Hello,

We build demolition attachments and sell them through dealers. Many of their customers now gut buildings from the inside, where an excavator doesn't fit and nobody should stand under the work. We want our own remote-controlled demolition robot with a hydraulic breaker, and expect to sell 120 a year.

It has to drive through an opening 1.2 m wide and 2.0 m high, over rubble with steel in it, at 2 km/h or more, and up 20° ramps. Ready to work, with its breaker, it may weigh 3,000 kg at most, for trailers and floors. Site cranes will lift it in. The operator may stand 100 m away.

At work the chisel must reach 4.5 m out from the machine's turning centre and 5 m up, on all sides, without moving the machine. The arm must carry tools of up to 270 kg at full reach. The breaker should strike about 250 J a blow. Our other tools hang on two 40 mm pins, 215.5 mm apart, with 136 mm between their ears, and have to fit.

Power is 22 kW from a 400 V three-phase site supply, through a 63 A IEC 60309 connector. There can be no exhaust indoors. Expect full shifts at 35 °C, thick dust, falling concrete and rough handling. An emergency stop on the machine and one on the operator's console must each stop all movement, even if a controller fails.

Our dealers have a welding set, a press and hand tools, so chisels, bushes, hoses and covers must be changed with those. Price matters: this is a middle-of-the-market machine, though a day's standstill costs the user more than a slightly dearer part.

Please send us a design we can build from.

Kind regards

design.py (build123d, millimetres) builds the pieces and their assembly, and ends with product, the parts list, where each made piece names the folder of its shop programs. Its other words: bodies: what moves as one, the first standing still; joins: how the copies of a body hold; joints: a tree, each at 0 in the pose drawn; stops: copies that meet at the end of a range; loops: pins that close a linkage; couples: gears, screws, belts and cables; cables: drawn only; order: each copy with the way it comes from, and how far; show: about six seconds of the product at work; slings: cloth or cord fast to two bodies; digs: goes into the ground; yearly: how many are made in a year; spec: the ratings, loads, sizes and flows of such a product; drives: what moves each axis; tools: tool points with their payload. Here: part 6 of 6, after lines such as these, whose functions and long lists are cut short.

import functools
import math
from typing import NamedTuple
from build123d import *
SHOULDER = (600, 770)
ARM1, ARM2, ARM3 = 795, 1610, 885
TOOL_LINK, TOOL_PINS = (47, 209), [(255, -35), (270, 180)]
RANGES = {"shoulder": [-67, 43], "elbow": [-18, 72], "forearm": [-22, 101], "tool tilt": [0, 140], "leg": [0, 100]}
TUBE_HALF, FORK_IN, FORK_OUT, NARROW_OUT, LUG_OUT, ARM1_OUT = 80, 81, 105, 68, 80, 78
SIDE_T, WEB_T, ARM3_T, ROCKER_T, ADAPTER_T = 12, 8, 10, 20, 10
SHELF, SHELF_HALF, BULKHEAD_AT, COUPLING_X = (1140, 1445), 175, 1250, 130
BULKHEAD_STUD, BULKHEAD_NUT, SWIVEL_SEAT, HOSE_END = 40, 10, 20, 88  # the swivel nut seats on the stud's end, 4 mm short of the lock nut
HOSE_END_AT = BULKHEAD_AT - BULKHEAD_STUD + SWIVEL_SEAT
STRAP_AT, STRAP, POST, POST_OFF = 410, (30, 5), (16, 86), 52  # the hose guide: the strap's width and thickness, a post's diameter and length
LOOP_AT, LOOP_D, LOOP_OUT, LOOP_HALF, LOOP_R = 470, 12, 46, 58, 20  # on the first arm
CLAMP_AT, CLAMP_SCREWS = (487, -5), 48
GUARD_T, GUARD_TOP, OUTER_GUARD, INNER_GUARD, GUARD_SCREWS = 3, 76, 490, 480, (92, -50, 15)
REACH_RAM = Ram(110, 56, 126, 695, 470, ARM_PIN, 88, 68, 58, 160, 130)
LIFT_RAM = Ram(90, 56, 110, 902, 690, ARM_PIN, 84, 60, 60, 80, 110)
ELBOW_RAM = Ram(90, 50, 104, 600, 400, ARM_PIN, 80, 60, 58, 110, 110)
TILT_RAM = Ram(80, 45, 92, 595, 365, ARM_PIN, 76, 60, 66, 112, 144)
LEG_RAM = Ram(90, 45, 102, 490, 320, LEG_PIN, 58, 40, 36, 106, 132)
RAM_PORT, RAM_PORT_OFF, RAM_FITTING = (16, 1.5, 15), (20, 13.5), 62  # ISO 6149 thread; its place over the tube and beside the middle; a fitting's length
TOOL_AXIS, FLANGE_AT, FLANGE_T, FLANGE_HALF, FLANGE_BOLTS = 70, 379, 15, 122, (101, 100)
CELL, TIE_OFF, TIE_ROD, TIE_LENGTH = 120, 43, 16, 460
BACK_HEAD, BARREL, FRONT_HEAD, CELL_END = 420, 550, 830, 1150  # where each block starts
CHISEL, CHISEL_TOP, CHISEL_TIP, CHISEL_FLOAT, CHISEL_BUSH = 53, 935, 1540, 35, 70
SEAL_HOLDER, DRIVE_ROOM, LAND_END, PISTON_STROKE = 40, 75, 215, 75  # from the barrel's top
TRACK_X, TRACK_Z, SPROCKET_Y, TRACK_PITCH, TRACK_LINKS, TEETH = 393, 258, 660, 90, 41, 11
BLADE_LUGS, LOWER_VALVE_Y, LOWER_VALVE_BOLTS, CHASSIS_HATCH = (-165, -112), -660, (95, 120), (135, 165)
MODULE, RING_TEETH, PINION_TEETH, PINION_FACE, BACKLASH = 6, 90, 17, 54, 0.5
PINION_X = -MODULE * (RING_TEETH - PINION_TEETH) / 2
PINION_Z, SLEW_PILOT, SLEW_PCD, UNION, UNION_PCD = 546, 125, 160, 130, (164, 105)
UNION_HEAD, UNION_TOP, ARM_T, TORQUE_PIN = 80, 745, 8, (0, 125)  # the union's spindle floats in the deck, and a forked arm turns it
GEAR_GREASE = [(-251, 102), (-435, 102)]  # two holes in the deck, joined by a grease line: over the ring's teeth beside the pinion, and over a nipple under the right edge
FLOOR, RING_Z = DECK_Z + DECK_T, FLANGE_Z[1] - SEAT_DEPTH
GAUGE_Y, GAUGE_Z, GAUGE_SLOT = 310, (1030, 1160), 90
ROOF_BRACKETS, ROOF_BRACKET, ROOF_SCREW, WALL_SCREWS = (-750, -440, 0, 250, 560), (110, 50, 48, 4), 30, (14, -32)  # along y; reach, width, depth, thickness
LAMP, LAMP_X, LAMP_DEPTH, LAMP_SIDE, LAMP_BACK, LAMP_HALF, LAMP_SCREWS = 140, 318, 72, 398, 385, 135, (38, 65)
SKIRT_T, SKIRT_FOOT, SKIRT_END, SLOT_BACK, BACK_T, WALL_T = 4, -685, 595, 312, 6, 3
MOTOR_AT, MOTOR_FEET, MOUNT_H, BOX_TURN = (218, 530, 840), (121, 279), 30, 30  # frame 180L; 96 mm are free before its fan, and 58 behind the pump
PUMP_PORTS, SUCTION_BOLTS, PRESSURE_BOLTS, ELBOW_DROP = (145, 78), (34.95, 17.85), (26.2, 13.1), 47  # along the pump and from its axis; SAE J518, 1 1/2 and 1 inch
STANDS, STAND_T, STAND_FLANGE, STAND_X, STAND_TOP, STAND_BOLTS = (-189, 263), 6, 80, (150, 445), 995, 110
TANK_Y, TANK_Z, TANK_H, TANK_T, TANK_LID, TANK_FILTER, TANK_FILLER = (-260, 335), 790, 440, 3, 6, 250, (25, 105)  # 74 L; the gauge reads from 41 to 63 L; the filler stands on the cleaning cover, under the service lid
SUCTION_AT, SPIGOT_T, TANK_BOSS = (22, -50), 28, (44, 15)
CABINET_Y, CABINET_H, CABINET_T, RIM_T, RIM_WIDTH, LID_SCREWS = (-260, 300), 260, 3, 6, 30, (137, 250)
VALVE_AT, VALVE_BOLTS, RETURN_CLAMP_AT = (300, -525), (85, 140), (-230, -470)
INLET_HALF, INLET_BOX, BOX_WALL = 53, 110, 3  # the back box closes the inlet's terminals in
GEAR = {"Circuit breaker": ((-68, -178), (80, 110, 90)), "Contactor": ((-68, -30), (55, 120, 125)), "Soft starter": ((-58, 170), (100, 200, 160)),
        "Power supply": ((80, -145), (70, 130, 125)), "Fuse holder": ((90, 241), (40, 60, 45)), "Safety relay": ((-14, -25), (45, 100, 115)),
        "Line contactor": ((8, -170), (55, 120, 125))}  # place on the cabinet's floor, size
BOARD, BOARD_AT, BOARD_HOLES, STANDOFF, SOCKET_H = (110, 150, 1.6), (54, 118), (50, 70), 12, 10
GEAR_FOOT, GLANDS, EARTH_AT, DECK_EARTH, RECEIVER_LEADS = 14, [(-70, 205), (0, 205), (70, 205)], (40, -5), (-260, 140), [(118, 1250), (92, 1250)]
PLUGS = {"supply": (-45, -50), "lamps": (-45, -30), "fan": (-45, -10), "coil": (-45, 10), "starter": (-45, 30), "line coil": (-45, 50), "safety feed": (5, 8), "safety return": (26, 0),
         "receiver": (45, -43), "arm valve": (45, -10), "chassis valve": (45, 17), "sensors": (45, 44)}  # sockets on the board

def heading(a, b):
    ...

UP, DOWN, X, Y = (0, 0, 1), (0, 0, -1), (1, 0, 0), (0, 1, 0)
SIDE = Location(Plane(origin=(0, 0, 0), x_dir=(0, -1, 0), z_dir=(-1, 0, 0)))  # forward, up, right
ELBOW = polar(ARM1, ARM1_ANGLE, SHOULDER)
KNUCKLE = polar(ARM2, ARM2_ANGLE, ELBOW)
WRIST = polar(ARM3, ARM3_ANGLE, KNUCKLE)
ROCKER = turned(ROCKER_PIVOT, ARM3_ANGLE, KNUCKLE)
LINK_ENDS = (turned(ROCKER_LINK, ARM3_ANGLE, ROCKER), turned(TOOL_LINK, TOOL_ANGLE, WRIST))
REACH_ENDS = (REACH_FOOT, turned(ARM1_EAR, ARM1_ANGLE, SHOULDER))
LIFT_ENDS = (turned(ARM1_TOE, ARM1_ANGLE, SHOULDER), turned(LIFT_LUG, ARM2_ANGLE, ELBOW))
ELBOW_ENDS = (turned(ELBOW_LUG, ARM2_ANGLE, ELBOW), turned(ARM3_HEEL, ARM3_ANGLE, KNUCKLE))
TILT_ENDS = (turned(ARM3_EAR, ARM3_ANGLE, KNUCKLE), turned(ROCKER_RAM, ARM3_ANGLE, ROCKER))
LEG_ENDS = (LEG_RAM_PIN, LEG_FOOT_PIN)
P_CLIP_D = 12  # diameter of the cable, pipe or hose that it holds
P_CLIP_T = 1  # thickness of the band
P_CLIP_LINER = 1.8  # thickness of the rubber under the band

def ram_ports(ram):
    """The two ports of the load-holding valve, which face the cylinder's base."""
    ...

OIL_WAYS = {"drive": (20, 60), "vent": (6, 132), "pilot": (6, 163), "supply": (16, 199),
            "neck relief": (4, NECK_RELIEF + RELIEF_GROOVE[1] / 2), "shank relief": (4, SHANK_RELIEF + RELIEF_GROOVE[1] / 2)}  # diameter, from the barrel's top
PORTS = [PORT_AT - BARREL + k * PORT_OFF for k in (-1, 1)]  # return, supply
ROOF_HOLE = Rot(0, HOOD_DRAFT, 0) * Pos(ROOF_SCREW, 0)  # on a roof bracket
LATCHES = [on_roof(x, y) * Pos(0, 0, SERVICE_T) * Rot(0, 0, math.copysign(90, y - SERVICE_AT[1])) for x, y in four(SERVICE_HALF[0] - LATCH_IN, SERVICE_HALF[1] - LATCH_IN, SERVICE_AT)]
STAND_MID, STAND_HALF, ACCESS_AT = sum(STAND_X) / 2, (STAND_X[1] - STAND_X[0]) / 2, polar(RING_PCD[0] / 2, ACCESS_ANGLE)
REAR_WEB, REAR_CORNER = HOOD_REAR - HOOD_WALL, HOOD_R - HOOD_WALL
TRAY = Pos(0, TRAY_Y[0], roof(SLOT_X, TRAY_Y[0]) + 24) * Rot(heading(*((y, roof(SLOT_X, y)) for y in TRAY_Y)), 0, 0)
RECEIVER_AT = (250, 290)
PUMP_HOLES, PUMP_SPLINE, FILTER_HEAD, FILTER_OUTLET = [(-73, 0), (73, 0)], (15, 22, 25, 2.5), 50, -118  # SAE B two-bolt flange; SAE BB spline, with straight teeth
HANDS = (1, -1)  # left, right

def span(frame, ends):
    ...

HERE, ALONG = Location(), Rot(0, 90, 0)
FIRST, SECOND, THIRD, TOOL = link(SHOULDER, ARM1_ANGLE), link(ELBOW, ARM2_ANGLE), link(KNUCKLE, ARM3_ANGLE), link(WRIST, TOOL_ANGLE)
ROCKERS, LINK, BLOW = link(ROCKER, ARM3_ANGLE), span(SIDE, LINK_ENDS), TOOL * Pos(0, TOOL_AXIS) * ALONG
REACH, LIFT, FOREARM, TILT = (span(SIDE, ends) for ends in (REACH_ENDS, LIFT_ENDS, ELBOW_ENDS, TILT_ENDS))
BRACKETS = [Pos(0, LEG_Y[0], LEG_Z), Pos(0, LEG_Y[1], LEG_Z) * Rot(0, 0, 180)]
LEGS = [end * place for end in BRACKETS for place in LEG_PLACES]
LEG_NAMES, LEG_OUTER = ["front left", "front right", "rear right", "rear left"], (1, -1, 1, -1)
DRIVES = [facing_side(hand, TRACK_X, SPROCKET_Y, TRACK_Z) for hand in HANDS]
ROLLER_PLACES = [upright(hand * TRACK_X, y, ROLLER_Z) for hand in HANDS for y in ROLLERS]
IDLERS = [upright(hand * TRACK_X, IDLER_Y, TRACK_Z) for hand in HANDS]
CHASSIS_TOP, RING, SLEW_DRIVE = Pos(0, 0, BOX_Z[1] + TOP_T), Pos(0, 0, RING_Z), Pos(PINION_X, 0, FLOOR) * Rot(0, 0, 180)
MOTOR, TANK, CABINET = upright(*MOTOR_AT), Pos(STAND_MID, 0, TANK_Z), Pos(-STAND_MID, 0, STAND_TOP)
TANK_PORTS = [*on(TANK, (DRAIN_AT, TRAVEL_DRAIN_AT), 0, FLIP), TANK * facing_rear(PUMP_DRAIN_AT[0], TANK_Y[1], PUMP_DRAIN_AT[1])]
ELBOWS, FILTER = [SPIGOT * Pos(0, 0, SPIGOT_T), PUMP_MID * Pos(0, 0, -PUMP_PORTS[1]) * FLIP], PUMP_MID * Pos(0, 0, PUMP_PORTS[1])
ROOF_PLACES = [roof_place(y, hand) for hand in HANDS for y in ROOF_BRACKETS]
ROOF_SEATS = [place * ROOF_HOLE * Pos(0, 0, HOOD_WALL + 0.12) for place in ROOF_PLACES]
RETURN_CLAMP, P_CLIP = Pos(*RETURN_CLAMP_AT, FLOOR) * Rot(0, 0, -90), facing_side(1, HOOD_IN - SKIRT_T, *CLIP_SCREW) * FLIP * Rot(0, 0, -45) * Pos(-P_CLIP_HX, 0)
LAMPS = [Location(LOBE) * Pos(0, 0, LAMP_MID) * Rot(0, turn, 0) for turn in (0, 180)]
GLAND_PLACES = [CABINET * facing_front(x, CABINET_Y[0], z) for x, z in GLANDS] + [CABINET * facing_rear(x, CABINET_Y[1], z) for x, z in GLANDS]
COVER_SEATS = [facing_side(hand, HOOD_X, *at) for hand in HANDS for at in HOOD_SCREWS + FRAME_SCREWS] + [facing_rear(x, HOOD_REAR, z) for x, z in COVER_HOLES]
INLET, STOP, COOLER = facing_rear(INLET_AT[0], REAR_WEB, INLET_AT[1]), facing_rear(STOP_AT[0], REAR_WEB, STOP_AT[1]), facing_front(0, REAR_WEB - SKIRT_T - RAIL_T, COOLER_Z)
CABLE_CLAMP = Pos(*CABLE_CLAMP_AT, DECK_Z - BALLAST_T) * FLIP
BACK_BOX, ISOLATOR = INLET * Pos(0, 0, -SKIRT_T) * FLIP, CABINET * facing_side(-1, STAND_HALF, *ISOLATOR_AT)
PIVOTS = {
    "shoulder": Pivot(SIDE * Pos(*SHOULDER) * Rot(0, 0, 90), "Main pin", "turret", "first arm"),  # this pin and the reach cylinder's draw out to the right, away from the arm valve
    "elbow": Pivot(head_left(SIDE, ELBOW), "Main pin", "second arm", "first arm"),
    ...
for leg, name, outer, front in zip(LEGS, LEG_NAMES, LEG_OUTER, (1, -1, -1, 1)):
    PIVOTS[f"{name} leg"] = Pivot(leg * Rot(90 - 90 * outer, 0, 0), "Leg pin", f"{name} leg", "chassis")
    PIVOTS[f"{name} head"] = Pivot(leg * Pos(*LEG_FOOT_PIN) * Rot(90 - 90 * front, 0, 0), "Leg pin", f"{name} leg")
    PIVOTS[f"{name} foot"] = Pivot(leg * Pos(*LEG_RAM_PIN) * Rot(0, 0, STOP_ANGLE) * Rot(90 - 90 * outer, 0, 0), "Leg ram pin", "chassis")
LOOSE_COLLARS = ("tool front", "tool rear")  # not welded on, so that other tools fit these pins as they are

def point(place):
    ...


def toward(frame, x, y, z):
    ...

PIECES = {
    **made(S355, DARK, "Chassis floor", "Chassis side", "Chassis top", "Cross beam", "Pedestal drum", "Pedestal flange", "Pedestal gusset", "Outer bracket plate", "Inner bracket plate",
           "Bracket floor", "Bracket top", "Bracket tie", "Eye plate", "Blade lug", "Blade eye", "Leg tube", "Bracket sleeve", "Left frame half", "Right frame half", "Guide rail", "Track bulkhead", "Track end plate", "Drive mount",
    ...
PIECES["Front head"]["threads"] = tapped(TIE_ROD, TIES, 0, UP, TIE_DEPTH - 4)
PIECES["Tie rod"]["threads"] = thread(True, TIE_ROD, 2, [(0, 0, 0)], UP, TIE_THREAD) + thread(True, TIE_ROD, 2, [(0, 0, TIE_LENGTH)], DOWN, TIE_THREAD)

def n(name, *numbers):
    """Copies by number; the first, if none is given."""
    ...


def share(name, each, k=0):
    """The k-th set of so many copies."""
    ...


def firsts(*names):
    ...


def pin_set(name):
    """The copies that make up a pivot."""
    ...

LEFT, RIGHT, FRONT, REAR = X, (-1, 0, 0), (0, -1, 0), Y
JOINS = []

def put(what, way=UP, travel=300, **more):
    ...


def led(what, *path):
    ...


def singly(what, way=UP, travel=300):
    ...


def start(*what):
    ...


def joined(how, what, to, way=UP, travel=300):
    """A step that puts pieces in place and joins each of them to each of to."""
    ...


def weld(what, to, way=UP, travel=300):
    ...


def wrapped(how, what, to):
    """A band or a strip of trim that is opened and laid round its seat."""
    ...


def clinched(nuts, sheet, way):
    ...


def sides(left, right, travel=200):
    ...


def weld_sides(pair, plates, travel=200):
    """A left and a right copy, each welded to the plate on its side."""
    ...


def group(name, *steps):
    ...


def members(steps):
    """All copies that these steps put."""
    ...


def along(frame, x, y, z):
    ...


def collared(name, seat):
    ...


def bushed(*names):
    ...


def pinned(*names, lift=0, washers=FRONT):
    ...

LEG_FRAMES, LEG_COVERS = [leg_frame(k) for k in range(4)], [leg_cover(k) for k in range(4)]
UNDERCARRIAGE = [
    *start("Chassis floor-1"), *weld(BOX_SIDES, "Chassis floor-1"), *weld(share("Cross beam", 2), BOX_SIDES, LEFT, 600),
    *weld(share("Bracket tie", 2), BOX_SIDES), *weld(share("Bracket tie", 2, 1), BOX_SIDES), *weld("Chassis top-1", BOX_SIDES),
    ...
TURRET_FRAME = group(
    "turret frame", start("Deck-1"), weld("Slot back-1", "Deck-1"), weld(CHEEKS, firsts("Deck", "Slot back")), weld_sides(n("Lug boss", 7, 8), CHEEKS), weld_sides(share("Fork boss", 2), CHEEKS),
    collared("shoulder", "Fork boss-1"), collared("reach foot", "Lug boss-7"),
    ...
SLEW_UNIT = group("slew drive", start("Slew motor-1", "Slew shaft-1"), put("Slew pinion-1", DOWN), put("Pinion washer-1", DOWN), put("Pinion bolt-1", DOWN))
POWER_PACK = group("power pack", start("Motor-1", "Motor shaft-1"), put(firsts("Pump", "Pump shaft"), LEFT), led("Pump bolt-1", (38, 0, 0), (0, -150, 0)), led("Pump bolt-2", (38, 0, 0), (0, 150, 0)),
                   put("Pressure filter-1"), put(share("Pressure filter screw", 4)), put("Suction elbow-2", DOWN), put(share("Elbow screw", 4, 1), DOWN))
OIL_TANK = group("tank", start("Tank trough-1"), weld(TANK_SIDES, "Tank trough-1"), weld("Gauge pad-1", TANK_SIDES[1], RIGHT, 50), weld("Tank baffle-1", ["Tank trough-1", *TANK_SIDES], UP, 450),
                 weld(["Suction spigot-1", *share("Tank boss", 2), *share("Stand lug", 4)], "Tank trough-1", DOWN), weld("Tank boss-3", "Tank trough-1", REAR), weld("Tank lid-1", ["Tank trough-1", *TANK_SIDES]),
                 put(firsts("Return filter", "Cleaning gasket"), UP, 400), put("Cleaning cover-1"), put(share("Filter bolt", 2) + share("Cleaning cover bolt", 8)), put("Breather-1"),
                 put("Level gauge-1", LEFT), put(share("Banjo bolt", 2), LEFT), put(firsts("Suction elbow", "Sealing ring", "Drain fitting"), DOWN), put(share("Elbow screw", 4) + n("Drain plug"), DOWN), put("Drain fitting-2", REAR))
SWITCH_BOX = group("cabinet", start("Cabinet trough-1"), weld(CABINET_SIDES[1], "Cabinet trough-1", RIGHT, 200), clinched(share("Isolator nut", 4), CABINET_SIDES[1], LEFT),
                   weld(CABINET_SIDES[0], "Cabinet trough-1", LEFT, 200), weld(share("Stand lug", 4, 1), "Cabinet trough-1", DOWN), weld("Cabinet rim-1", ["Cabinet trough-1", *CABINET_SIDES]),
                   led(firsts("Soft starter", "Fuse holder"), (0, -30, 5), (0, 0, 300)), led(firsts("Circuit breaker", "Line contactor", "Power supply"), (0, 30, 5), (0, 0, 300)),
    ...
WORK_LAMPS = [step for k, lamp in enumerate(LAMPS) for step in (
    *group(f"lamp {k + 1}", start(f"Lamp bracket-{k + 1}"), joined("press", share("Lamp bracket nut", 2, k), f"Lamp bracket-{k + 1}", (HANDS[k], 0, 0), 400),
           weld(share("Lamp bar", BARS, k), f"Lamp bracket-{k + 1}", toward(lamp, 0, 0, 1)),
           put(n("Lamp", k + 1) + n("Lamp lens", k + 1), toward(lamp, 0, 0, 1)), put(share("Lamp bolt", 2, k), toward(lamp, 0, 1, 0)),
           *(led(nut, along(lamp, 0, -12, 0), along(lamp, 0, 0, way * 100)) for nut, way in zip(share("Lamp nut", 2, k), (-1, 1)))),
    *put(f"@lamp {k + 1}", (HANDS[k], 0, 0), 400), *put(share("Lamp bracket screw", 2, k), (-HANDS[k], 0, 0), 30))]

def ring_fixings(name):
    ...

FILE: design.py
def roof_bracket(k):
    """With its three nuts pressed in, screwed to the slot's wall or to a stay."""
    name, place = f"Roof bracket-{k + 1}", ROOF_PLACES[k]
    return group(f"roof bracket {k + 1}", start(name), clinched(f"Roof nut-{k + 1}", name, toward(place * ROOF_HOLE, *DOWN)), clinched(share("Wall nut", 2, k), name, toward(place, *X))) \
        + put(f"@roof bracket {k + 1}", toward(place, *X), 100) + put(share("Wall screw", 2, k), toward(place, *RIGHT), 20)


def lid_latch(k):
    above, under = (toward(LATCHES[k], *way) for way in (UP, DOWN))
    return put(f"Lid latch-{k + 1}", above, 30) + put(f"Lid latch nut-{k + 1}", under, 30) + put(f"Lid latch tongue-{k + 1}", under, 30)


TURRET = [
    *TURRET_FRAME, *put("@turret frame"), *(step for name in ("Outer race washer", "Outer race bolt") for step in ring_fixings(name)), *joined("press", "Access plug-1", "Deck-1", UP, 60),
    *joined("press", "Union seal-1", "Deck-1", UP, 900), *put(share("Grease fitting", 2), UP, 900), *put("Gear nipple-1", DOWN, 30),
    *put("Torque arm-1", UP, 900), *put(share("Union spindle bolt", 4) + n("Torque pin"), UP, 900),
    *SLEW_UNIT, *put("@slew drive", UP, 950), *put(share("Slew motor bolt", 4), UP, 60), *put("Earth washer-2", UP, 900), *put("Deck earth bolt-1", UP, 900),
    *put(share("Motor mount", 4), UP, 900), *POWER_PACK, *put("@power pack", UP, 900),
    *led("Motor nut-1", (0, 0, 22), (165, 0, 0), (0, 0, 900)), *led("Motor nut-3", (0, 0, 22), (0, -65, 0), (0, 0, 900)), *led(n("Motor nut", 2, 4), (0, 0, 22), (0, 52, 0), (0, 0, 700)),
    *put("Return clamp-1", UP, 900), *put(share("Return clamp bolt", 2), UP, 900), *put("Line clip screw-1", LEFT, 30), *put(firsts("Line clip", "Line clip liner"), RIGHT, 30), *put("Line clip nut-1", RIGHT, 30),
    *put(firsts("Arm valve", "Oil cooler"), UP, 900), *put(share("Deck bolt", 4), UP, 900), *put(share("Cooler bolt", 4), FRONT, 160),
    *put("Power inlet-1", REAR), *put("Inlet box-1", FRONT, 100), *put(share("Inlet screw", 4), REAR, 30), *put("Inlet gland-1", FRONT, 50),
    *put(firsts("Stop button body", "Stop button head"), REAR), *put("Stop button nut-1", FRONT, 70), *put("Stop button contacts-1", FRONT, 70),
    *OIL_TANK, *put("@tank", UP, 800), *SWITCH_BOX, *put("@cabinet", UP, 600), *put(n("Stand bolt", 1, 2, 5, 6), FRONT, 100), *singly(n("Stand bolt", 3, 4), REAR, 92), *singly(n("Stand bolt", 7, 8), REAR, 30),
]
ON_STAYS = (len(ROOF_BRACKETS) - 1, len(ROOF_PLACES) - 1)
COVERS = [
    *WORK_LAMPS, *(step for k in range(len(ROOF_PLACES)) if k not in ON_STAYS for step in roof_bracket(k)),
    *group("top cover", start("Top cover-1"), weld_sides(share("Roof stay", 2), ["Top cover-1"] * 2), *(roof_bracket(k) for k in ON_STAYS)), *put("@top cover"), *put(share("Top cover screw", 2), FRONT, 30),
    *group("left hood", start("Left hood-1"), put("Service lid-1"), *(lid_latch(k) for k in range(len(LATCHES)))),
    *sides("@left hood", "Right hood-1", 400), *wrapped("clamp", "Gauge trim-1", "Left hood-1"), *put("Rear cover-1", REAR, 350),
    *(step for name in ("Cover sleeve", "Cover screw") for step in sides(share(name, 5), share(name, 5, 1)) + put(n(name, 11, 12, 13, 14), REAR)),
    *(step for name in ("Cover sleeve", "Cover screw") for k, place in enumerate(ROOF_SEATS, len(COVER_SEATS) + 1) for step in put(f"{name}-{k}", toward(place, *UP), 30)),
    *group("receiver", start("Receiver tray-1"), put("Radio receiver-1"), put(share("Receiver screw", 2), toward(TRAY, 0, 0, -1))),
    *put("@receiver"), *put(share("Tray screw", 2), RIGHT, 20),
]

SIDES1, SIDES2, SIDES3, ADAPTER_SIDES = share("First arm side", 2), firsts("Second arm left side", "Second arm right side"), share("Third arm side", 2), firsts("Adapter left side", "Adapter right side")


def box_section(plates, webs):
    return start(plates[1]) + weld(webs, plates[1], LEFT) + weld(plates[0], webs, LEFT)


FIRST_ARM = group("first arm", box_section(SIDES1, share("First arm web", 2)), weld(share("Main tube", 2), SIDES1, LEFT),
                  weld_sides([n("Ear sleeve", k) + n("Toe boss", k) + n("Hose loop", k) for k in (1, 2)], SIDES1),
                  collared("reach head", "Ear sleeve-2"), collared("lift foot", "Toe boss-2"), bushed("shoulder", "elbow"))
SECOND_ARM = group(
    "second arm", box_section(SIDES2, firsts("Second arm top", "Second arm belly")),
    weld_sides([n("Fork boss", 3 + k, 5 + k) + n("Lug boss", 1 + k, 3 + k) + n("Coupling bulkhead", 1 + k) + n("Strap post", 1 + k, 3 + k) for k in (0, 1)], SIDES2),
    collared("elbow", "Fork boss-4"), collared("forearm", "Fork boss-6"), collared("lift head", "Lug boss-2"), collared("elbow foot", "Lug boss-4"),
    weld("Coupling shelf-1", SIDES2, toward(SECOND, 0, 1, 0)), weld("Lifting eye-1", "Second arm top-1", toward(SECOND, 0, 1, 0)),
    sides("Hose strap-1", "Hose strap-2"), sides(n("Strap bolt", 1, 3), n("Strap bolt", 2, 4)),
    *(led(coupling, along(SECOND, BULKHEAD_STUD + 10, 0, 0), (hand * 150, 0, 0)) for coupling, hand in zip(share("Quick coupling", 2), HANDS)),
    put(share("Bulkhead nut", 2), toward(SECOND, -1, 0, 0), 100), put(share("Hose end", 2), toward(SECOND, -1, 0, 0), 100))
THIRD_ARM = group(
    "third arm", box_section(SIDES3, firsts("Third arm top", "Third arm belly")), weld(["Main tube-3", *n("Wrist tube", 1, 3)], SIDES3, LEFT),
    weld_sides([n("Guard sleeve", 1 + k) + n("Lug boss", 5 + k) for k in (0, 1)], SIDES3), collared("elbow head", "Lug boss-6"), collared("tilt foot", "Guard sleeve-2"), bushed("forearm", "rocker", "tool tilt"),
    sides("Hose clamp-1", "Hose clamp-2"), sides(n("Hose clamp bolt", 1, 3), n("Hose clamp bolt", 2, 4)))
ROCKER_PAIR = [group(f"rocker {k + 1}", start(f"Rocker-{k + 1}"), weld(n("Rocker boss", 1 + k, 3 + k) + n("Rocker ram boss", 1 + k), f"Rocker-{k + 1}", (HANDS[k], 0, 0)),
                     collared("rocker", "Rocker boss-2") + collared("link", "Rocker boss-4") + collared("tilt head", "Rocker ram boss-2") if k else []) for k in (0, 1)]
TILT_LINK = group("link", start("Link web-1"), weld(n("Wrist tube", 2, 4), "Link web-1", LEFT), bushed("link", "tool link"))
ADAPTER = group("adapter", start(ADAPTER_SIDES[1]), weld("Adapter web-1", ADAPTER_SIDES[1], LEFT), weld("Adapter cover-1", ADAPTER_SIDES[1], LEFT),
                weld(ADAPTER_SIDES[0], firsts("Adapter web", "Adapter cover"), LEFT),
                weld(n("Adapter boss", 1, 3), ADAPTER_SIDES[0], RIGHT, 30), weld(n("Adapter boss", 2, 4), ADAPTER_SIDES[1], LEFT, 30), weld(share("Adapter tube", 2), ADAPTER_SIDES, LEFT),
                collared("tool tilt", "Adapter boss-2"), collared("tool link", "Adapter boss-4"))
NOSEWARD, BACKWARD, TOPSIDE, HOSE_SIDE = (toward(BLOW, *way) for way in (UP, DOWN, REAR, FRONT))
EARS, CASING_SIDES = share("Bracket ear", 2), share("Casing side", 2)
BREAKER = group(
    "breaker",
    group("casing", box_section(CASING_SIDES, firsts("Casing back", "Casing belly")), weld("Breaker flange-2", CASING_SIDES, BACKWARD),
          weld_sides([share("Casing gusset", 2, k) for k in (0, 1)], [[side, "Breaker flange-2"] for side in CASING_SIDES])), start("@casing"),
    group("power cell", start("Front head-1"), put("Thrust ring-1", NOSEWARD), joined("press", "Upper chisel bush-1", "Front head-1", NOSEWARD), joined("press", "Lower chisel bush-1", "Front head-1", NOSEWARD),
          joined("press", "Spring pin-3", "Front head-1", LEFT, 100), put("Chisel-1", NOSEWARD), put("Retainer pin-1", LEFT), joined("press", share("Spring pin", 2), "Front head-1", TOPSIDE, 60),
          put("Chisel nipple-1", TOPSIDE, 20), joined("press", share("Cell dowel", 2), "Front head-1", BACKWARD, 30), put(share("Tie rod", 4), BACKWARD),
          group("barrel", start("Breaker barrel-1"), *(joined("snap", seal, "Breaker barrel-1", NOSEWARD, 70) for seal in firsts("Buffer ring", "Shank seal", "Shank wiper"))),
          put("@barrel", BACKWARD, 480), put("Breaker piston-1", BACKWARD, 520),
          group("seal holder", start("Seal holder-1"), *(joined("snap", f"Neck seal-{k}", "Seal holder-1", way, 50) + put(f"Holder ring-{k}", way, 50) for k, way in ((1, BACKWARD), (2, NOSEWARD))),
                put("Holder ring-3", NOSEWARD, 50)),
          put("@seal holder", BACKWARD),
          put("Back head-1", BACKWARD), put(share("Tie rod nut", 4), BACKWARD), put("Gas valve-1", TOPSIDE, 30)),
    put("@power cell", NOSEWARD, 650), put(share("Casing shim", 2), NOSEWARD, 130), put(share("Casing shim", 2, 1), HOSE_SIDE, 150),
    sides(n("Casing bolt", 1, 3, 5, 7) + n("Cross bolt"), n("Casing bolt", 2, 4, 6, 8) + n("Cross nut")),
    put("Control valve-1", HOSE_SIDE), put(share("Control valve screw", 4), HOSE_SIDE), put(share("Port fitting", 2), HOSE_SIDE),
    group("bracket", start("Breaker flange-1"), weld(EARS, "Breaker flange-1", BACKWARD), weld_sides([share("Bracket gusset", 2, k) for k in (0, 1)], [[ear, "Breaker flange-1"] for ear in EARS])),
    put("@bracket", BACKWARD), led(share("Flange bolt", 3), along(BLOW, 0, 0, -56), (-100, 0, 0)), put(share("Flange bolt", 3, 1), BACKWARD, 70), put(share("Flange nut", 6), NOSEWARD, 40))


def ram(name):
    return firsts(f"{name} barrel", f"{name} rod")


def fitted(name, k, place):
    """A cylinder with its two hose fittings."""
    return start(*ram(name)) + singly(share("Ram fitting", 2, k), toward(place, -1, 0, 0), 20)


def boot(name):
    JOINS.extend([f"{name} {part}-1", f"{name} bellows-1", "clamp"] for part in ("band", "barrel"))
    return [{"put": n(f"{name} {part}"), "in_place": "opened"} for part in ("bellows", "band")]


def rod_cuff():
    JOINS.append(["Lift rod-1", "Lift bellows-1", "clamp"])
    return wrapped("clamp", "Rod band-1", "Lift bellows-1")


ARM = [
    *FIRST_ARM, *put("@first arm", UP, 900), *pinned("shoulder", lift=800), *led(ram("Reach"), (0, 200, 0), (0, 0, 800)), *pinned("reach foot", lift=800), *pinned("reach head"),
    *SECOND_ARM, *put("@second arm", toward(SECOND, 1, 0, 0)), *pinned("elbow", washers=UP),
    *group("lift cylinder", fitted("Lift", 0, LIFT)), *put("@lift cylinder", FRONT, 400), *pinned("lift foot", "lift head"), *boot("Lift"), *rod_cuff(),
    *THIRD_ARM, *put("@third arm", toward(SECOND, 1, 0, 0)), *pinned("forearm"),
    *group("elbow cylinder", fitted("Elbow", 1, FOREARM)), *put("@elbow cylinder", toward(FOREARM, 0, -1, 0), 150), *pinned("elbow foot", "elbow head"), *boot("Elbow"),
    *group("tilt cylinder", fitted("Tilt", 2, TILT), *(put(what, toward(TILT, 0, 1, 0)) for what in ("Inner guard-1", share("Guard screw", 2, 1), "Outer guard-1", share("Guard screw", 2)))),
    *put("@tilt cylinder", toward(TILT, 0, 1, 0)), *pinned("tilt foot"), *ROCKER_PAIR[0], *ROCKER_PAIR[1], *sides("@rocker 1", "@rocker 2"), *pinned("rocker", "tilt head"),
    *TILT_LINK, *put("@link", toward(LINK, 1, 0, 0)), *pinned("link"), *ADAPTER, *put("@adapter", toward(TOOL, 1, 0, 0)), *pinned("tool tilt", "tool link"),
    *BREAKER, *led("@breaker", (0, 170, 45), (400, 0, 0)), *pinned("tool front", "tool rear"),
]

# ---------------------------------------------------------------- bodies and joints

HAND_NAMES = ("left", "right")
BODIES = {
    "chassis": n("Chassis floor"),
    "turret": [*members(TURRET + COVERS), *firsts("Slew outer race", "Ring nipple")],
    "first arm": members(FIRST_ARM),
    "second arm": members(SECOND_ARM),
    "third arm": members(THIRD_ARM),
    "rocker": members(ROCKER_PAIR[0]),
    "right rocker": members(ROCKER_PAIR[1]),  # it floats on the three pins of the left one
    "link": members(TILT_LINK),
    "tool": [*members(ADAPTER + BREAKER), *(pin_set(name).collar for name in LOOSE_COLLARS)],
    **{f"{name} leg": members(steps) for name, steps in zip(LEG_NAMES, LEG_FRAMES)},
}
SMALL_BODIES = {
    "slew pinion": firsts("Slew shaft", "Slew pinion", "Pinion washer", "Pinion bolt"),
    "union spindle": firsts("Union spindle", "Torque arm") + share("Union spindle bolt", 4),
    "motor shaft": firsts("Motor shaft", "Pump shaft"),
    "piston": n("Breaker piston"), "chisel": n("Chisel"),
    "reach barrel": n("Reach barrel"), "reach rod": n("Reach rod"),
    "lift barrel": firsts("Lift barrel", "Lift bellows", "Lift band") + share("Ram fitting", 2), "lift rod": firsts("Lift rod", "Rod band"),
    "forearm barrel": firsts("Elbow barrel", "Elbow bellows", "Elbow band") + share("Ram fitting", 2, 1), "forearm rod": n("Elbow rod"),
    "tilt barrel": firsts("Tilt barrel", "Outer guard") + share("Guard screw", 2) + share("Ram fitting", 2, 2), "tilt rod": firsts("Tilt rod", "Inner guard") + share("Guard screw", 2, 1),
    **{f"{name} barrel": n("Leg barrel", k + 1) + members(LEG_COVERS[k]) for k, name in enumerate(LEG_NAMES)},
    **{f"{name} rod": n("Leg rod", k + 1) for k, name in enumerate(LEG_NAMES)},
    **{f"{hand} sprocket": n("Travel hub", k + 1) + n("Sprocket", k + 1) + share("Sprocket bolt", 8, k) for k, hand in enumerate(HAND_NAMES)},
    **{f"{hand} idler": n("Idler wheel", k + 1) for k, hand in enumerate(HAND_NAMES)},
    **{f"roller {k}": n("Roller shell", k) for k in range(1, 7)},
}
for name, pivot in PIVOTS.items():
    if pivot.body != "chassis":
        pins = pin_set(name)
        BODIES[pivot.body] += [pins.pin, pins.nipple, *pins.keepers, *pins.washers]
BODIES = {**{name: [copy for copy in held if not any(copy in small for small in SMALL_BODIES.values())] for name, held in BODIES.items()}, **SMALL_BODIES}

JOINTS, LOOPS, STOPS, AXIS_DRIVES = [], [], [], []
PRESSURE, RELIEF = 19, 24  # MPa


def hinge(name, base, moves, place, way=None, **more):
    JOINTS.append({"name": name, "type": "hinge", "on": base, "moves": moves, "at": point(place), "axis": list(way or toward(place, 0, 0, 1)), **more})


def slide(name, base, moves, place, way, ends, stops, **more):
    JOINTS.append({"name": name, "type": "slide", "on": base, "moves": moves, "at": point(place), "axis": way, "range": ends, **more})
    STOPS.extend({"joint": name, "at": end, "between": pair} for end, pair in zip(ends, stops))


def lever(pivot, ends):
    """The distance of a cylinder's line from a pivot."""
    return abs(math.dist(pivot, ends[0]) * math.sin(math.radians(heading(*ends) - heading(ends[0], pivot))))


def actuator(name, frame, ends, size, base, target, parts, joint, arm, speed, pulls=True):
    """A cylinder between two bodies, as the drive of a joint; it is rated as it pulls, or on its full bore if its load only pushes."""
    length, force = math.dist(*ends), math.pi / 4 * (size.bore ** 2 - size.rod ** 2 * pulls)
    hinge(f"{name} cylinder swing", base, f"{name} barrel", frame * Pos(*ends[0]))
    slide(f"{name} cylinder", f"{name} barrel", f"{name} rod", frame * Pos(*ends[1]), toward(span(frame, ends), 1, 0, 0),
          [round(size.closed + out - length, 2) for out in (0, size.stroke)], [parts, parts])
    LOOPS.append({"between": [f"{name} rod", target], "at": point(frame * Pos(*ends[1])), "axis": toward(frame, 0, 0, 1)})
    AXIS_DRIVES.append({"joint": joint, "by": parts, "rated": round(PRESSURE * force * arm / 1000, -2), "peak": round(RELIEF * force * arm / 1000, -2), "speed": speed,
                        "brake": True})  # a load-holding valve locks the oil in


hinge("slew", "chassis", "turret", RING)
hinge("shoulder", "turret", "first arm", FIRST, range=RANGES["shoulder"], after={"elbow": 45})
hinge("elbow", "first arm", "second arm", SECOND, range=RANGES["elbow"])
hinge("forearm", "second arm", "third arm", THIRD, range=RANGES["forearm"])
hinge("tool tilt", "third arm", "tool", TOOL, range=RANGES["tool tilt"])
hinge("rocker", "third arm", "rocker", ROCKERS)
hinge("right rocker", "third arm", "right rocker", ROCKERS)
hinge("link", "rocker", "link", LINK)
LOOPS.append({"between": ["right rocker", "rocker"], "at": point(LINK), "axis": list(RIGHT)})
LOOPS.append({"between": ["link", "tool"], "at": point(TOOL * Pos(*TOOL_LINK)), "axis": list(RIGHT)})
actuator("reach", SIDE, REACH_ENDS, REACH_RAM, "turret", "first arm", ram("Reach"), "shoulder", lever(SHOULDER, REACH_ENDS), 20)
actuator("lift", SIDE, LIFT_ENDS, LIFT_RAM, "first arm", "second arm", ram("Lift"), "elbow", lever(ELBOW, LIFT_ENDS), 12)
actuator("forearm", SIDE, ELBOW_ENDS, ELBOW_RAM, "second arm", "third arm", ram("Elbow"), "forearm", lever(KNUCKLE, ELBOW_ENDS), 30)
actuator("tilt", SIDE, TILT_ENDS, TILT_RAM, "third arm", "rocker", ram("Tilt"), "tool tilt", lever(ROCKER, TILT_ENDS) * lever(WRIST, LINK_ENDS) / lever(ROCKER, LINK_ENDS), 45)
for k, (name, leg) in enumerate(zip(LEG_NAMES, LEGS)):
    hinge(f"{name} outrigger", "chassis", f"{name} leg", leg, range=RANGES["leg"])
    actuator(name, leg, LEG_ENDS, LEG_RAM, "chassis", f"{name} leg", n("Leg barrel", k + 1) + n("Leg rod", k + 1), f"{name} outrigger", lever((0, 0), LEG_ENDS), 25, pulls=False)
for k, hand in enumerate(HAND_NAMES):
    hinge(f"{hand} track", "chassis", f"{hand} sprocket", DRIVES[k], X)
    hinge(f"{hand} idler", "chassis", f"{hand} idler", IDLERS[k], X)
    AXIS_DRIVES.append({"joint": f"{hand} track", "by": n("Travel motor", k + 1) + n("Travel hub", k + 1), "rated": 1700, "peak": 1800, "speed": 250, "brake": True})  # 2.5 km/h
for k, roller in enumerate(ROLLER_PLACES, 1):
    hinge(f"roller {k}", "chassis", f"roller {k}", roller, X)  # the chain turns it as the robot travels
hinge("slew pinion", "turret", "slew pinion", SLEW_DRIVE)
hinge("union", "chassis", "union spindle", CHASSIS_TOP)
LOOPS.append({"type": "slot", "between": ["union spindle", "turret"], "at": [*TORQUE_PIN, FLOOR + ARM_T], "axis": list(UP), "along": list(Y)})
hinge("pump", "turret", "motor shaft", MOTOR)
AXIS_DRIVES += [{"joint": "slew", "by": firsts("Slew motor", "Slew shaft"), "rated": 4000, "peak": 4400, "speed": 33, "brake": True},
            {"joint": "pump", "by": firsts("Motor", "Motor shaft"), "rated": 143, "peak": 330, "speed": 8820}]
slide("blow", "tool", "piston", BLOW * Pos(0, 0, BARREL), NOSEWARD, [-PISTON_STROKE, 0], [firsts("Breaker piston", "Seal holder"), firsts("Breaker piston", "Breaker barrel")], holds_by="load")  # oil and nitrogen drive it
slide("chisel", "tool", "chisel", BLOW * Pos(0, 0, CHISEL_TOP), NOSEWARD, [-CHISEL_FLOAT, 0], [firsts("Chisel", "Thrust ring"), firsts("Chisel", "Retainer pin")], holds_by="load", after={"blow": -PISTON_STROKE})

# ---------------------------------------------------------------- hoses and cables


def via(body, frame, *points):
    """Stations on one body; a point may carry its direction as three more numbers."""
    return [[body, point(frame * Pos(*p[:3])), *([toward(frame, *p[3:])] if p[3:] else [])] for p in points]


def inside(*points):
    return via("turret", HERE, *points)


def below(*points):
    return via("chassis", HERE, *points)


def cable(d, *stations, finish="black rubber"):
    return {"d": d, "finish": finish, "through": [station for part in stations for station in part]}


def port(section, x=-42, way=UP):
    """A work port on top of the arm valve."""
    return (VALVE_AT[0] + x, VALVE_AT[1] + 48 * section - 120, FLOOR + 125, *way)


def union(y, z):
    """From a port in the union's head out through the cheek."""
    return inside((math.sqrt((UNION_HEAD / 2) ** 2 - y ** 2), y, z, *X), (FORK_IN + SIDE_T, y, z, *X))


def holding_valve(body, place, ram):
    """Between the ends of a cylinder's two fittings."""
    at, out, _ = ram_ports(ram)[0]
    return via(body, place, (at - RAM_FITTING, out, 0, *X))


def up_the_arm(hand, k, v, out):
    """The k-th sleeved bundle. It bows freely through the slot's window to the first arm's loop, and then runs round the elbow and under the strap."""
    return [*inside((hand * 120, port(k)[1] - 45, 1000)),
            *via("first arm", FIRST, (LOOP_AT, 33 * (k - 1), -hand * (ARM1_OUT + 20), 1, 0.3, 0), (ARM1 - 45, 84 + 33 * k, -hand * 116, 1, 0.1, 0)),
            *via("second arm", SECOND, (95, *((88, -hand * 119), (121, -hand * 120), (124, -hand * 87))[k], 1, -0.1, 0), (STRAP_AT, v, -hand * out, 1, -0.2, 0))]


def breaker_hose(hand, z, *loop):
    return cable(26, via("second arm", SECOND, (BULKHEAD_AT + 230, 0, -hand * COUPLING_X, *X), (1610, -12, -hand * 152)),
                 via("third arm", THIRD, (150, 108, -hand * 148), (320, 70, -hand * 125), (CLAMP_AT[0] - 20, CLAMP_AT[1], -hand * 91, *X), (CLAMP_AT[0] + 20, CLAMP_AT[1], -hand * 91, *X)),
                 via("third arm", SIDE, *((f, h, -hand * x) for f, h, x in loop[:2])), via("tool", SIDE, *((f, h, -hand * x) for f, h, x in loop[2:])),
                 via("tool", BLOW, (0, -CELL / 2 - 100, BARREL + z, *Y)), finish="dark grey rubber")


def leg_hose(k, x):
    """From the chassis valve, through the lower tie, under the bracket and up its face to the cylinder's base."""
    end, side, back = BRACKETS[k // 2], LEG_OUTER[k], 1 if k < 2 else -1
    run_ = [(back * side * x, LOWER_VALVE_Y - back * 144, 285, 0, -back, 0)] + [(-side * x, y, 350) for y in (-400, -150) if k > 1][:2]
    run_ += [(-side * (x + 70), 0, 280), (-side * (x + 70), 90, 350), (-side * x, 300, 352), (-side * x, 700, 290)] * (k > 1)
    return cable(13, below(*run_), via("chassis", end, (side * x, 225, -35), (side * x, 140, -68), (side * x, 60, -82), (side * x, -35, -70), (side * x, -52, 40), (side * x, -52, 150), (side * (x + 22), -18, 196)),
                 via(f"{LEG_NAMES[k]} barrel", span(LEGS[k], LEG_ENDS), (-LEG_RAM.eye / 2 + 1, 36 - x, 0, *X)))


def plug(name, x=0):
    """A socket on the controller board."""
    return via("turret", CABINET * Pos(*BOARD_AT, CABINET_T + STANDOFF + BOARD[2]), (PLUGS[name][0], PLUGS[name][1] + x, SOCKET_H, *UP), (PLUGS[name][0], PLUGS[name][1] + x, 70))


def gland(k, x=0, z=0, inward=False):
    """Through a gland of the cabinet: 0 to 2 in front, 3 to 5 behind."""
    way = DOWN if inward else UP
    return via("turret", GLAND_PLACES[k], *[(x, z, -15, *way), (x, z, 39, *way)][::-1 if inward else 1])


def terminal(name, x, end, way=UP):
    (u, v), (_, length, height) = GEAR[name]
    return via("turret", CABINET, (u + x, v + end * 0.4 * length, CABINET_T + 0.7 * height, *way))


def to_receiver(k, aside):
    """Through a grommet in the slot's back, and up the slot's wall."""
    x, z = RECEIVER_LEADS[k]
    return inside((x, SLOT_BACK + 14, z, *FRONT), (x, SLOT_BACK - 8, z, *FRONT), (120 - 10 * k, 60, 1340)) \
        + via("turret", TRAY, (122, RECEIVER_AT[1] + 20 + 1.5 * aside, 0), (RECEIVER_AT[0] - 61.5, RECEIVER_AT[1] + aside, 10, *X))


def cabinet(*points):
    return via("turret", CABINET, *points)


SLEEVE, VALVE_BACK = "black fabric", VALVE_AT[1] + 144
ON_THE_DECK = [(-215, -350, 1090), (-200, -320, 800), (-115, -240, 725), (85, -240, 725), (150, -300, 735)]
HOSES = [
    cable(50, via("turret", ELBOWS[0], (0, 100, ELBOW_DROP, *Y)), via("turret", ELBOWS[1], (0, 100, ELBOW_DROP, *FRONT))),  # suction
    cable(28, via("turret", FILTER, (0, FILTER_OUTLET, 0, *DOWN)), inside((335, 385, 790), (275, 263, 705), (262, 150, 665), (318, -20, 650), (335, -189, 662), (325, VALVE_BACK, 670, *FRONT))),  # filter to valve

    cable(12, via("turret", MOTOR, (105, 0, 165, *X)), inside((410, 685, 790)), via("turret", P_CLIP, *((0, y, P_CLIP_D / 2 + P_CLIP_LINER + P_CLIP_T, *Y) for y in (-9, 9))),
          inside((461, 560, 654), (459, 263, 649), (459, -50, 649), (459, -189, 649), (420, -290, 680), (360, VALVE_BACK, 725, *FRONT))),  # load sense, from the arm valve's shuttle
    cable(28, inside((358, VALVE_BACK, 670, *REAR), (370, -189, 660), (380, 0, 662), (372, 140, 662), (340, 263, 652), (290, 480, 660), (290, 650, 750), (345, 690, 960), (245, REAR_WEB - 50, 1085, *RIGHT))),  # valve to cooler
    cable(28, inside((245, REAR_WEB - 50, 1285, *LEFT), (350, 590, 1285), (STAND_MID, TANK_FILTER + 46, TANK_Z + TANK_H + 42, *FRONT))),  # cooler to return filter
    cable(16, via("turret", MOTOR, (0, 62, 45, *Y)), via("turret", TANK_PORTS[2], (0, 0, TANK_BOSS[1] + 50, *DOWN))),  # the pump's case drain
    cable(22, inside(port(5, way=(-0.6, 0.6, 0.6)), (185, -290, 765), (95, -194, 707), (-95, -200, 705), (-190, -228, 715), (-255, -175, 745), (-232, -92, 790), (PINION_X, -72, FLOOR + 225, *UP)), finish=SLEEVE),  # slew motor, a pair
    cable(20, union(-20, 725), inside((190, -70, 725), (235, -189, 728), (285, VALVE_BACK, 728, *FRONT))),  # pressure to the union
    cable(20, union(20, 725), inside((215, -45, 725), (265, -189, 728), (310, VALVE_BACK, 728, *FRONT))),  # return from it
    cable(12, union(-20, 680), inside((185, -70, 680), (230, -189, 690), (285, VALVE_BACK, 700, *FRONT))),  # load sense from it, to the shuttle
    cable(16, union(20, 680), inside((180, 50, 662)), via("turret", TANK_PORTS[1], (0, 0, TANK_BOSS[1] + 50, *DOWN))),  # the travel motors' case drain
    cable(8, inside((*GEAR_GREASE[1], FLOOR + 30, *UP), (-345, GEAR_GREASE[0][1], FLOOR + 115, *X), (*GEAR_GREASE[0], FLOOR + 30, *DOWN))),  # grease for the slew ring's teeth
    cable(32, inside(port(1)), up_the_arm(1, 1, 26, 128), via("second arm", SECOND, (680, -52, -140), (860, -55, -135), (HOSE_END_AT - HOSE_END, 0, -COUPLING_X, *X)), finish=SLEEVE),  # breaker supply
    cable(27, inside((266, VALVE_BACK, 665, *REAR), (205, -255, 660), (87, -198, 675), (-87, -215, 675), (-205, -330, 660)), via("turret", RETURN_CLAMP, (-20, 0, 23, *X), (20, 0, 23, *X)), inside((-235, -640, 790, 0.2, -0.6, 1)),
          up_the_arm(-1, 0, 26, 128), via("second arm", SECOND, (680, -52, 140), (860, -55, 135), (HOSE_END_AT - HOSE_END, 0, COUPLING_X, *X)), finish=SLEEVE),  # breaker return
    breaker_hose(1, PORTS[1], (2290, 1625, 108), (2170, 1530, 100), (1885, 1552, 70), (1700, 1525, 45), (1668, 1370, 22), (1755, 1250, 5)),
    breaker_hose(-1, PORTS[0], (2285, 1635, 108), (2150, 1570, 90), (1880, 1580, 55), (1735, 1520, 35), (1740, 1385, 15)),
    cable(30, inside(port(0)), up_the_arm(1, 0, -10, 130), via("second arm", SECOND, (700, -92, -128), (900, -85, -100), (1100, 12, -88), (BULKHEAD_AT, 33, -90, *X), (1400, 32, -112), (1620, 62, -122)),
          via("tilt barrel", TILT, (95, -42, -108), (215, -66, -70)), holding_valve("tilt barrel", TILT, TILT_RAM), finish=SLEEVE),  # tilt cylinder, a pair
    cable(30, inside(port(2)), up_the_arm(1, 2, -24, 94), via("second arm", SECOND, (580, -80, -108), (740, -128, -122), (870, -200, -116), (985, -262, -70)),
          holding_valve("forearm barrel", FOREARM, ELBOW_RAM), finish=SLEEVE),  # forearm cylinder, a pair
    cable(28, inside(port(4, 42, (0, 0.3, 1)), (300, -360, 830), (205, -275, 740), (87, -243, 680), (0, -325, 660), (0, -450, 655)), via("first arm", FIRST, (-75, -45, 0), (120, -95, 0)),
          holding_valve("lift barrel", LIFT, LIFT_RAM), finish=SLEEVE),  # lift cylinder, a pair
    cable(28, inside(port(3, 42), (330, -488, 886), (267, -431, 944), (190, -366, 917), (112, -305, 875)), via("reach barrel", REACH, (138, 60, -50), (198, 85, -8), (*ram_ports(REACH_RAM)[0][:2], 0, *X)),
          finish=SLEEVE),  # reach cylinder, a pair; its bow over the valve pays out as the barrel leans back
    *(cable(20, below((x, -62, 420, *FRONT), (x, -280, 405), (x, LOWER_VALVE_Y + 144, 345, *FRONT))) for x in (-20, 20)),  # union to chassis valve
    cable(12, below((-40, -51, 395, *FRONT), (-48, -280, 385), (-48, LOWER_VALVE_Y + 144, 350, *FRONT))),  # load sense of the chassis valve
    *(cable(12, below((hand * 30, 58, 420, *REAR), (hand * 85, 200, 425), (hand * 90, 430, 425), (hand * 112, 498, 402), (hand * 160, 533, 378), (hand * 210, 590, 372), (hand * 235, SPROCKET_Y - 25, 329, 0, 0.4, -0.9))) for hand in HANDS),  # case drains of the travel motors
    *(cable(18, below((hand * 60, LOWER_VALVE_Y + 96, z, hand, 0, 0), (hand * 132, -470, z + 50), (hand * 135, -280, z + 75), (hand * 130, 200, z + 75), (hand * 115, 420, z + 62), (hand * 160, 510, z + 55),
                      (hand * 235, SPROCKET_Y - 66, z - 22, 0, 0.8, -0.6))) for hand in HANDS for z in (302, 326)),  # travel motors
    *(leg_hose(k, x) for k in range(4) for x in (20, 38)),
]
CORES = ((-16, "brown plastic"), (0, "black plastic"), (16, "grey plastic"))
LEADS = [
    cable(27, below((-2000, 1150, 14), (-1700, 1400, 14), (-1330, 1200, 14), (-1050, 850, 30), (-780, 720, 330)), via("turret", CABLE_CLAMP, (-270, -10, 45), (-20, 0, 23, *X), (20, 0, 23, *X), (190, -90, 20)),
          via("turret", INLET, (250, 520, 260), (110, 190, 400), (0, 0, 230, *DOWN))),  # trailing cable, with its pull taken by the clamp
    cable(22, via("turret", BACK_BOX, (0, 0, 40 - SKIRT_T, *UP), (0, 0, INLET_BOX + 39, *UP)), gland(3, inward=True), cabinet((-69, -30, 205, *FRONT)), terminal("Circuit breaker", 0, 1, DOWN)),  # 4G10, sheathed up to the covered terminals
    cable(7, cabinet((-68, -128, 115, 0.5, 0.3, 0.8), (-10, -85, 175), (*EARTH_AT, 120, *DOWN), (*EARTH_AT, 13, *DOWN)), finish="green plastic"),  # its earth core
    *(cable(7, terminal("Circuit breaker", x, -1), cabinet((x - 30, -220 + x / 2, 135, *X)), terminal("Line contactor", x, -1, DOWN), finish=colour) for x, colour in CORES),
    *(cable(7, terminal("Line contactor", x, 1), cabinet((x - 30, -100, 140)), terminal("Contactor", x, -1, DOWN), finish=colour) for x, colour in CORES),
    *(cable(7, terminal("Contactor", x, 1), terminal("Soft starter", x, -1, DOWN), finish=colour) for x, colour in CORES),
    cable(20, cabinet((-8, 150, 120, *X), (60, 190, 175)), gland(5), inside((-190, 430, 1120)), via("turret", MOTOR * Rot(0, 0, BOX_TURN), (0, 215, -250, *UP))),
    cable(7, cabinet((*EARTH_AT, -4, *DOWN)), inside((-275, 60, 950), (-265, 130, 820), (*DECK_EARTH, FLOOR + 5, *DOWN)), finish="green plastic"),
    cable(7, terminal("Circuit breaker", 34, -1), cabinet((-25, -190, 150), (60, -120, 160), (126, 0, 120), (128, 190, 105)), terminal("Fuse holder", 8, 1, DOWN)),
    cable(7, terminal("Fuse holder", 8, -1), cabinet((116, 150, 95), (116, 0, 95), (104, -150, 148)), terminal("Power supply", 20, -1, DOWN)),
    *(cable(4, plug("supply", 5.08 * (k - 1.5)), cabinet((30 + 6 * k, -20, 135)), terminal("Power supply", 8 * k - 24, 1, DOWN), finish="red plastic" if k < 2 else "blue plastic") for k in range(4)),
    cable(5, plug("coil"), cabinet((-10, 55, 140)), terminal("Contactor", 24, 1, DOWN), finish="blue plastic"),
    cable(5, plug("line coil"), cabinet((22, 80, 155), (30, -80, 155)), terminal("Line contactor", 24, 1, DOWN), finish="blue plastic"),
    cable(5, plug("starter"), cabinet((-2, 125, 165)), terminal("Soft starter", 42, -1, DOWN), finish="blue plastic"),
    cable(6, plug("lamps", -2.5), cabinet((-20, -100, 190)), gland(0), inside((-350, -500, 1150)), via("turret", LAMPS[1], (LAMP_X - 40, 140, 0, *FRONT), (LAMP_X - 40, LAMP_DEPTH - GUARD_T, 0, *FRONT))),
    cable(6, plug("lamps", 2.5), cabinet((10, -100, 190)), gland(1), inside(*((x - 9, y - 9, z) for x, y, z in ON_THE_DECK), (180, -480, 700), (185, -700, 800)),
          via("turret", LAMPS[0], (LAMP_X - 40, 120, 0, *FRONT), (LAMP_X - 40, LAMP_DEPTH - GUARD_T, 0, *FRONT))),
    cable(8, plug("arm valve"), cabinet((85, -100, 195)), gland(2, 5), inside(*ON_THE_DECK, (185, -385, 710), (VALVE_AT[0] - 60, VALVE_BACK - 24, 700, *X))),
    cable(8, plug("chassis valve"), cabinet((72, -100, 200)), gland(2, -5), inside(*((x - 20, y + 10, z + 12) for x, y, z in ON_THE_DECK[:2]), (-100, -225, 728), (-20, -150, 725), (0, -UNION_HEAD / 2, 725, *REAR))),
    cable(8, below((0, -UNION / 2, 385, *FRONT), (0, -280, 375), (0, LOWER_VALVE_Y + 144, 315, *FRONT))),
    cable(7, plug("receiver"), cabinet((40, 190, 195)), gland(4, 8, 2.6), inside((-200, 440, 1240), (60, 400, 1252)), to_receiver(0, 8)),
    cable(7, terminal("Safety relay", 6, 1), cabinet((10, 100, 190), (12, 215, 190)), gland(4, 5, -7), inside((-200, 425, 1222), (40, 385, 1236)), to_receiver(1, -8)),
    cable(7, plug("fan"), cabinet((-5, 200, 205)), gland(4, -8, 2.6), inside((-220, 470, 1190)), via("turret", COOLER, (0, 0, 143, *DOWN))),
    cable(6, terminal("Safety relay", -4, 1), cabinet((-12, 100, 195), (-6, 215, 190)), gland(4, -5, -7), inside((-200, 490, 1215), (150, 565, 1225)), via("turret", STOP, (5, 14, -47, *UP))),
    cable(8, plug("safety feed"), cabinet((45, 40, 150), (8, -40, 150)), terminal("Safety relay", 16, -1, DOWN), finish="grey plastic"),
    cable(8, plug("safety return"), cabinet((45, 60, 128)), terminal("Safety relay", 16, 1, DOWN), finish="grey plastic"),
    cable(5, terminal("Safety relay", -6, -1), cabinet((-28, -70, 135)), terminal("Contactor", 24, -1, DOWN), finish="blue plastic"),
    cable(5, terminal("Safety relay", 4, -1), cabinet((10, -110, 168), (30, -185, 160)), terminal("Line contactor", 24, -1, DOWN), finish="blue plastic"),
    cable(5, plug("sensors", 4), cabinet((45, 215, 185)), gland(4, 0, 8.5), inside((-180, 410, 1270), (140, 360, 1315), (300, 345, 1320), (430, 320, 1290), (STAND_X[1] + 10, GAUGE_Y, 1178, *DOWN))),
    cable(5, plug("sensors", -4), cabinet((35, 215, 170)), gland(4), inside((-220, 450, 1170)), via("turret", MOTOR * Rot(0, 0, BOX_TURN), (0, 245, -220, *FRONT))),
]


def arm_to(seconds, *angles, **more):
    return {"move": {**dict(zip(("slew", "shoulder", "elbow", "forearm", "tool tilt"), angles)), **more}, "seconds": seconds}


def oil_way(name):
    return point(BLOW * Pos(0, 10 - CELL / 2, BARREL + OIL_WAYS[name][1]))


def undercarriage(legs, tracks):
    return {**{f"{name} outrigger": legs for name in LEG_NAMES}, **{f"{hand} track": tracks for hand in HAND_NAMES}}


BLOWS = [{"move": {"blow": -PISTON_STROKE * up, "chisel": -CHISEL_FLOAT * up}, "seconds": 0.12} for _ in range(3) for up in (1, 0)]

product = {
    "name": "Remote-controlled demolition robot",
    "yearly": 120,
    "pieces": PIECES,
    "bodies": BODIES,
    "joins": JOINS,
    "joints": JOINTS,
    "loops": LOOPS,
    "stops": STOPS,
    "couples": [{"follows": "slew pinion", "drive": "slew", "ratio": -RING_TEETH / PINION_TEETH, "between": firsts("Slew pinion", "Slew inner race")},
                *({"follows": f"{hand} idler", "drive": f"{hand} track", "between": n("Idler wheel", k) + n("Sprocket", k), "belt": f"Track chain-{k}"}
                  for k, hand in enumerate(HAND_NAMES, 1))],
    "slings": [["Lift bellows-1", "lift barrel", "lift rod"], ["Elbow bellows-1", "forearm barrel", "forearm rod"]],
    "drives": AXIS_DRIVES,
    "tools": [{"on": "Breaker flange-1", "at": point(BLOW * Pos(0, 0, FLANGE_AT)), "payload_kg": 100}],
    "digs": ["Chisel-1"],
    # Rail 400 V, 3 phases and earth, 45 A: trailing cable 5G10, inlet in its back box, 4G10 to the circuit breaker, two contactors in series, soft starter, 4G10 to the 22 kW motor (42 A).
    #   The circuit breaker is the isolator: it is switched, reset and padlocked by its handle in the right hood.
    #   Earth: from the inlet to the cabinet's stud, and on to the motor and to a bolt in the deck; the cabinet's lid is earthed by its six screws.
    # Rail 24 V, 20 A: power supply behind two 6 A fuses, 4 x 2.5 to the controller board, fused there; its loads take 17 A.
    #   Both contactors' coils (0.5 A each) and the soft starter's run input: low-side outputs of the board.
    #   Safety relay: each of its two channels runs through one contact of the stop button and one of the receiver. Its four paths (8 A, two contacts in series) feed one contactor each (0.5 A, fused 2 A)
    #     and one valve bank each (3 A, fused 4 A, with a freewheel diode). Either contactor stops the pump, and the valves close besides, without software. Live and switched wires have plugs and cables of their own,
    #     and the board reads all four paths back. The relay closes again only on the console's start button, and only if both mirror contacts show their contactors open.
    #   Arm valve (slew, four arm cylinders, breaker) and chassis valve (tracks, outriggers; through the slip ring): 24 V, 3 A each, and CAN; their coil drivers are built in.
    #   Slew and travel brakes are spring-applied and released by the oil that drives them; each cylinder has a load-holding valve.
    #   Two lamps (3.3 A) and the cooler's fan (6.3 A): low-side outputs. Radio receiver: 24 V and CAN. Oil level switch and motor thermistors: inputs of the board.
    # Oil: 60 L/min at 190 bar from the pump, through the pressure filter to the valves, and back through the cooler and the return filter.
    #   The chassis valve's load signal comes up through the union to a shuttle in the arm valve, which passes the higher one to the pump. The pump's and the travel motors' cases drain straight to the tank.
    "cables": HOSES + LEADS,  # a sleeved pair of hoses, and the cores of one lead, are one cable each
    "order": UNDERCARRIAGE + TURRET + ARM + COVERS,
    "show": [{"light": True, "seconds": 0.2},
             arm_to(1.2, 0, 0, 30, 55, 75, pump=720), arm_to(1, -35, -25, 30, 55, 75, pump=1440), arm_to(0.9, -35, -25, 18, 26, 45, pump=2160), *BLOWS,
             arm_to(0.4, -35, -25, 28, 35, 45), arm_to(1, 0, 0, 10, 15, 0), arm_to(0.7, 0, 0, 10, 15, 0, **undercarriage(40, 180)), arm_to(0.7, 0, 0, 0, 0, 0, **undercarriage(0, 360))],
    "spec": {"grams": 2570000, "volts": 400, "watts": 22000,
             "flows": [{"of": "hydraulic oil", "bar": 140, "in": oil_way("supply"), "out": oil_way("pilot"), "open": {"blow": -PISTON_STROKE}, "shut": {"blow": 0}, "bore": 3},
                       {"of": "hydraulic oil", "bar": 140, "in": oil_way("pilot"), "out": oil_way("vent"), "open": {"blow": -10}, "shut": {"blow": -PISTON_STROKE}, "bore": 3}]},
}
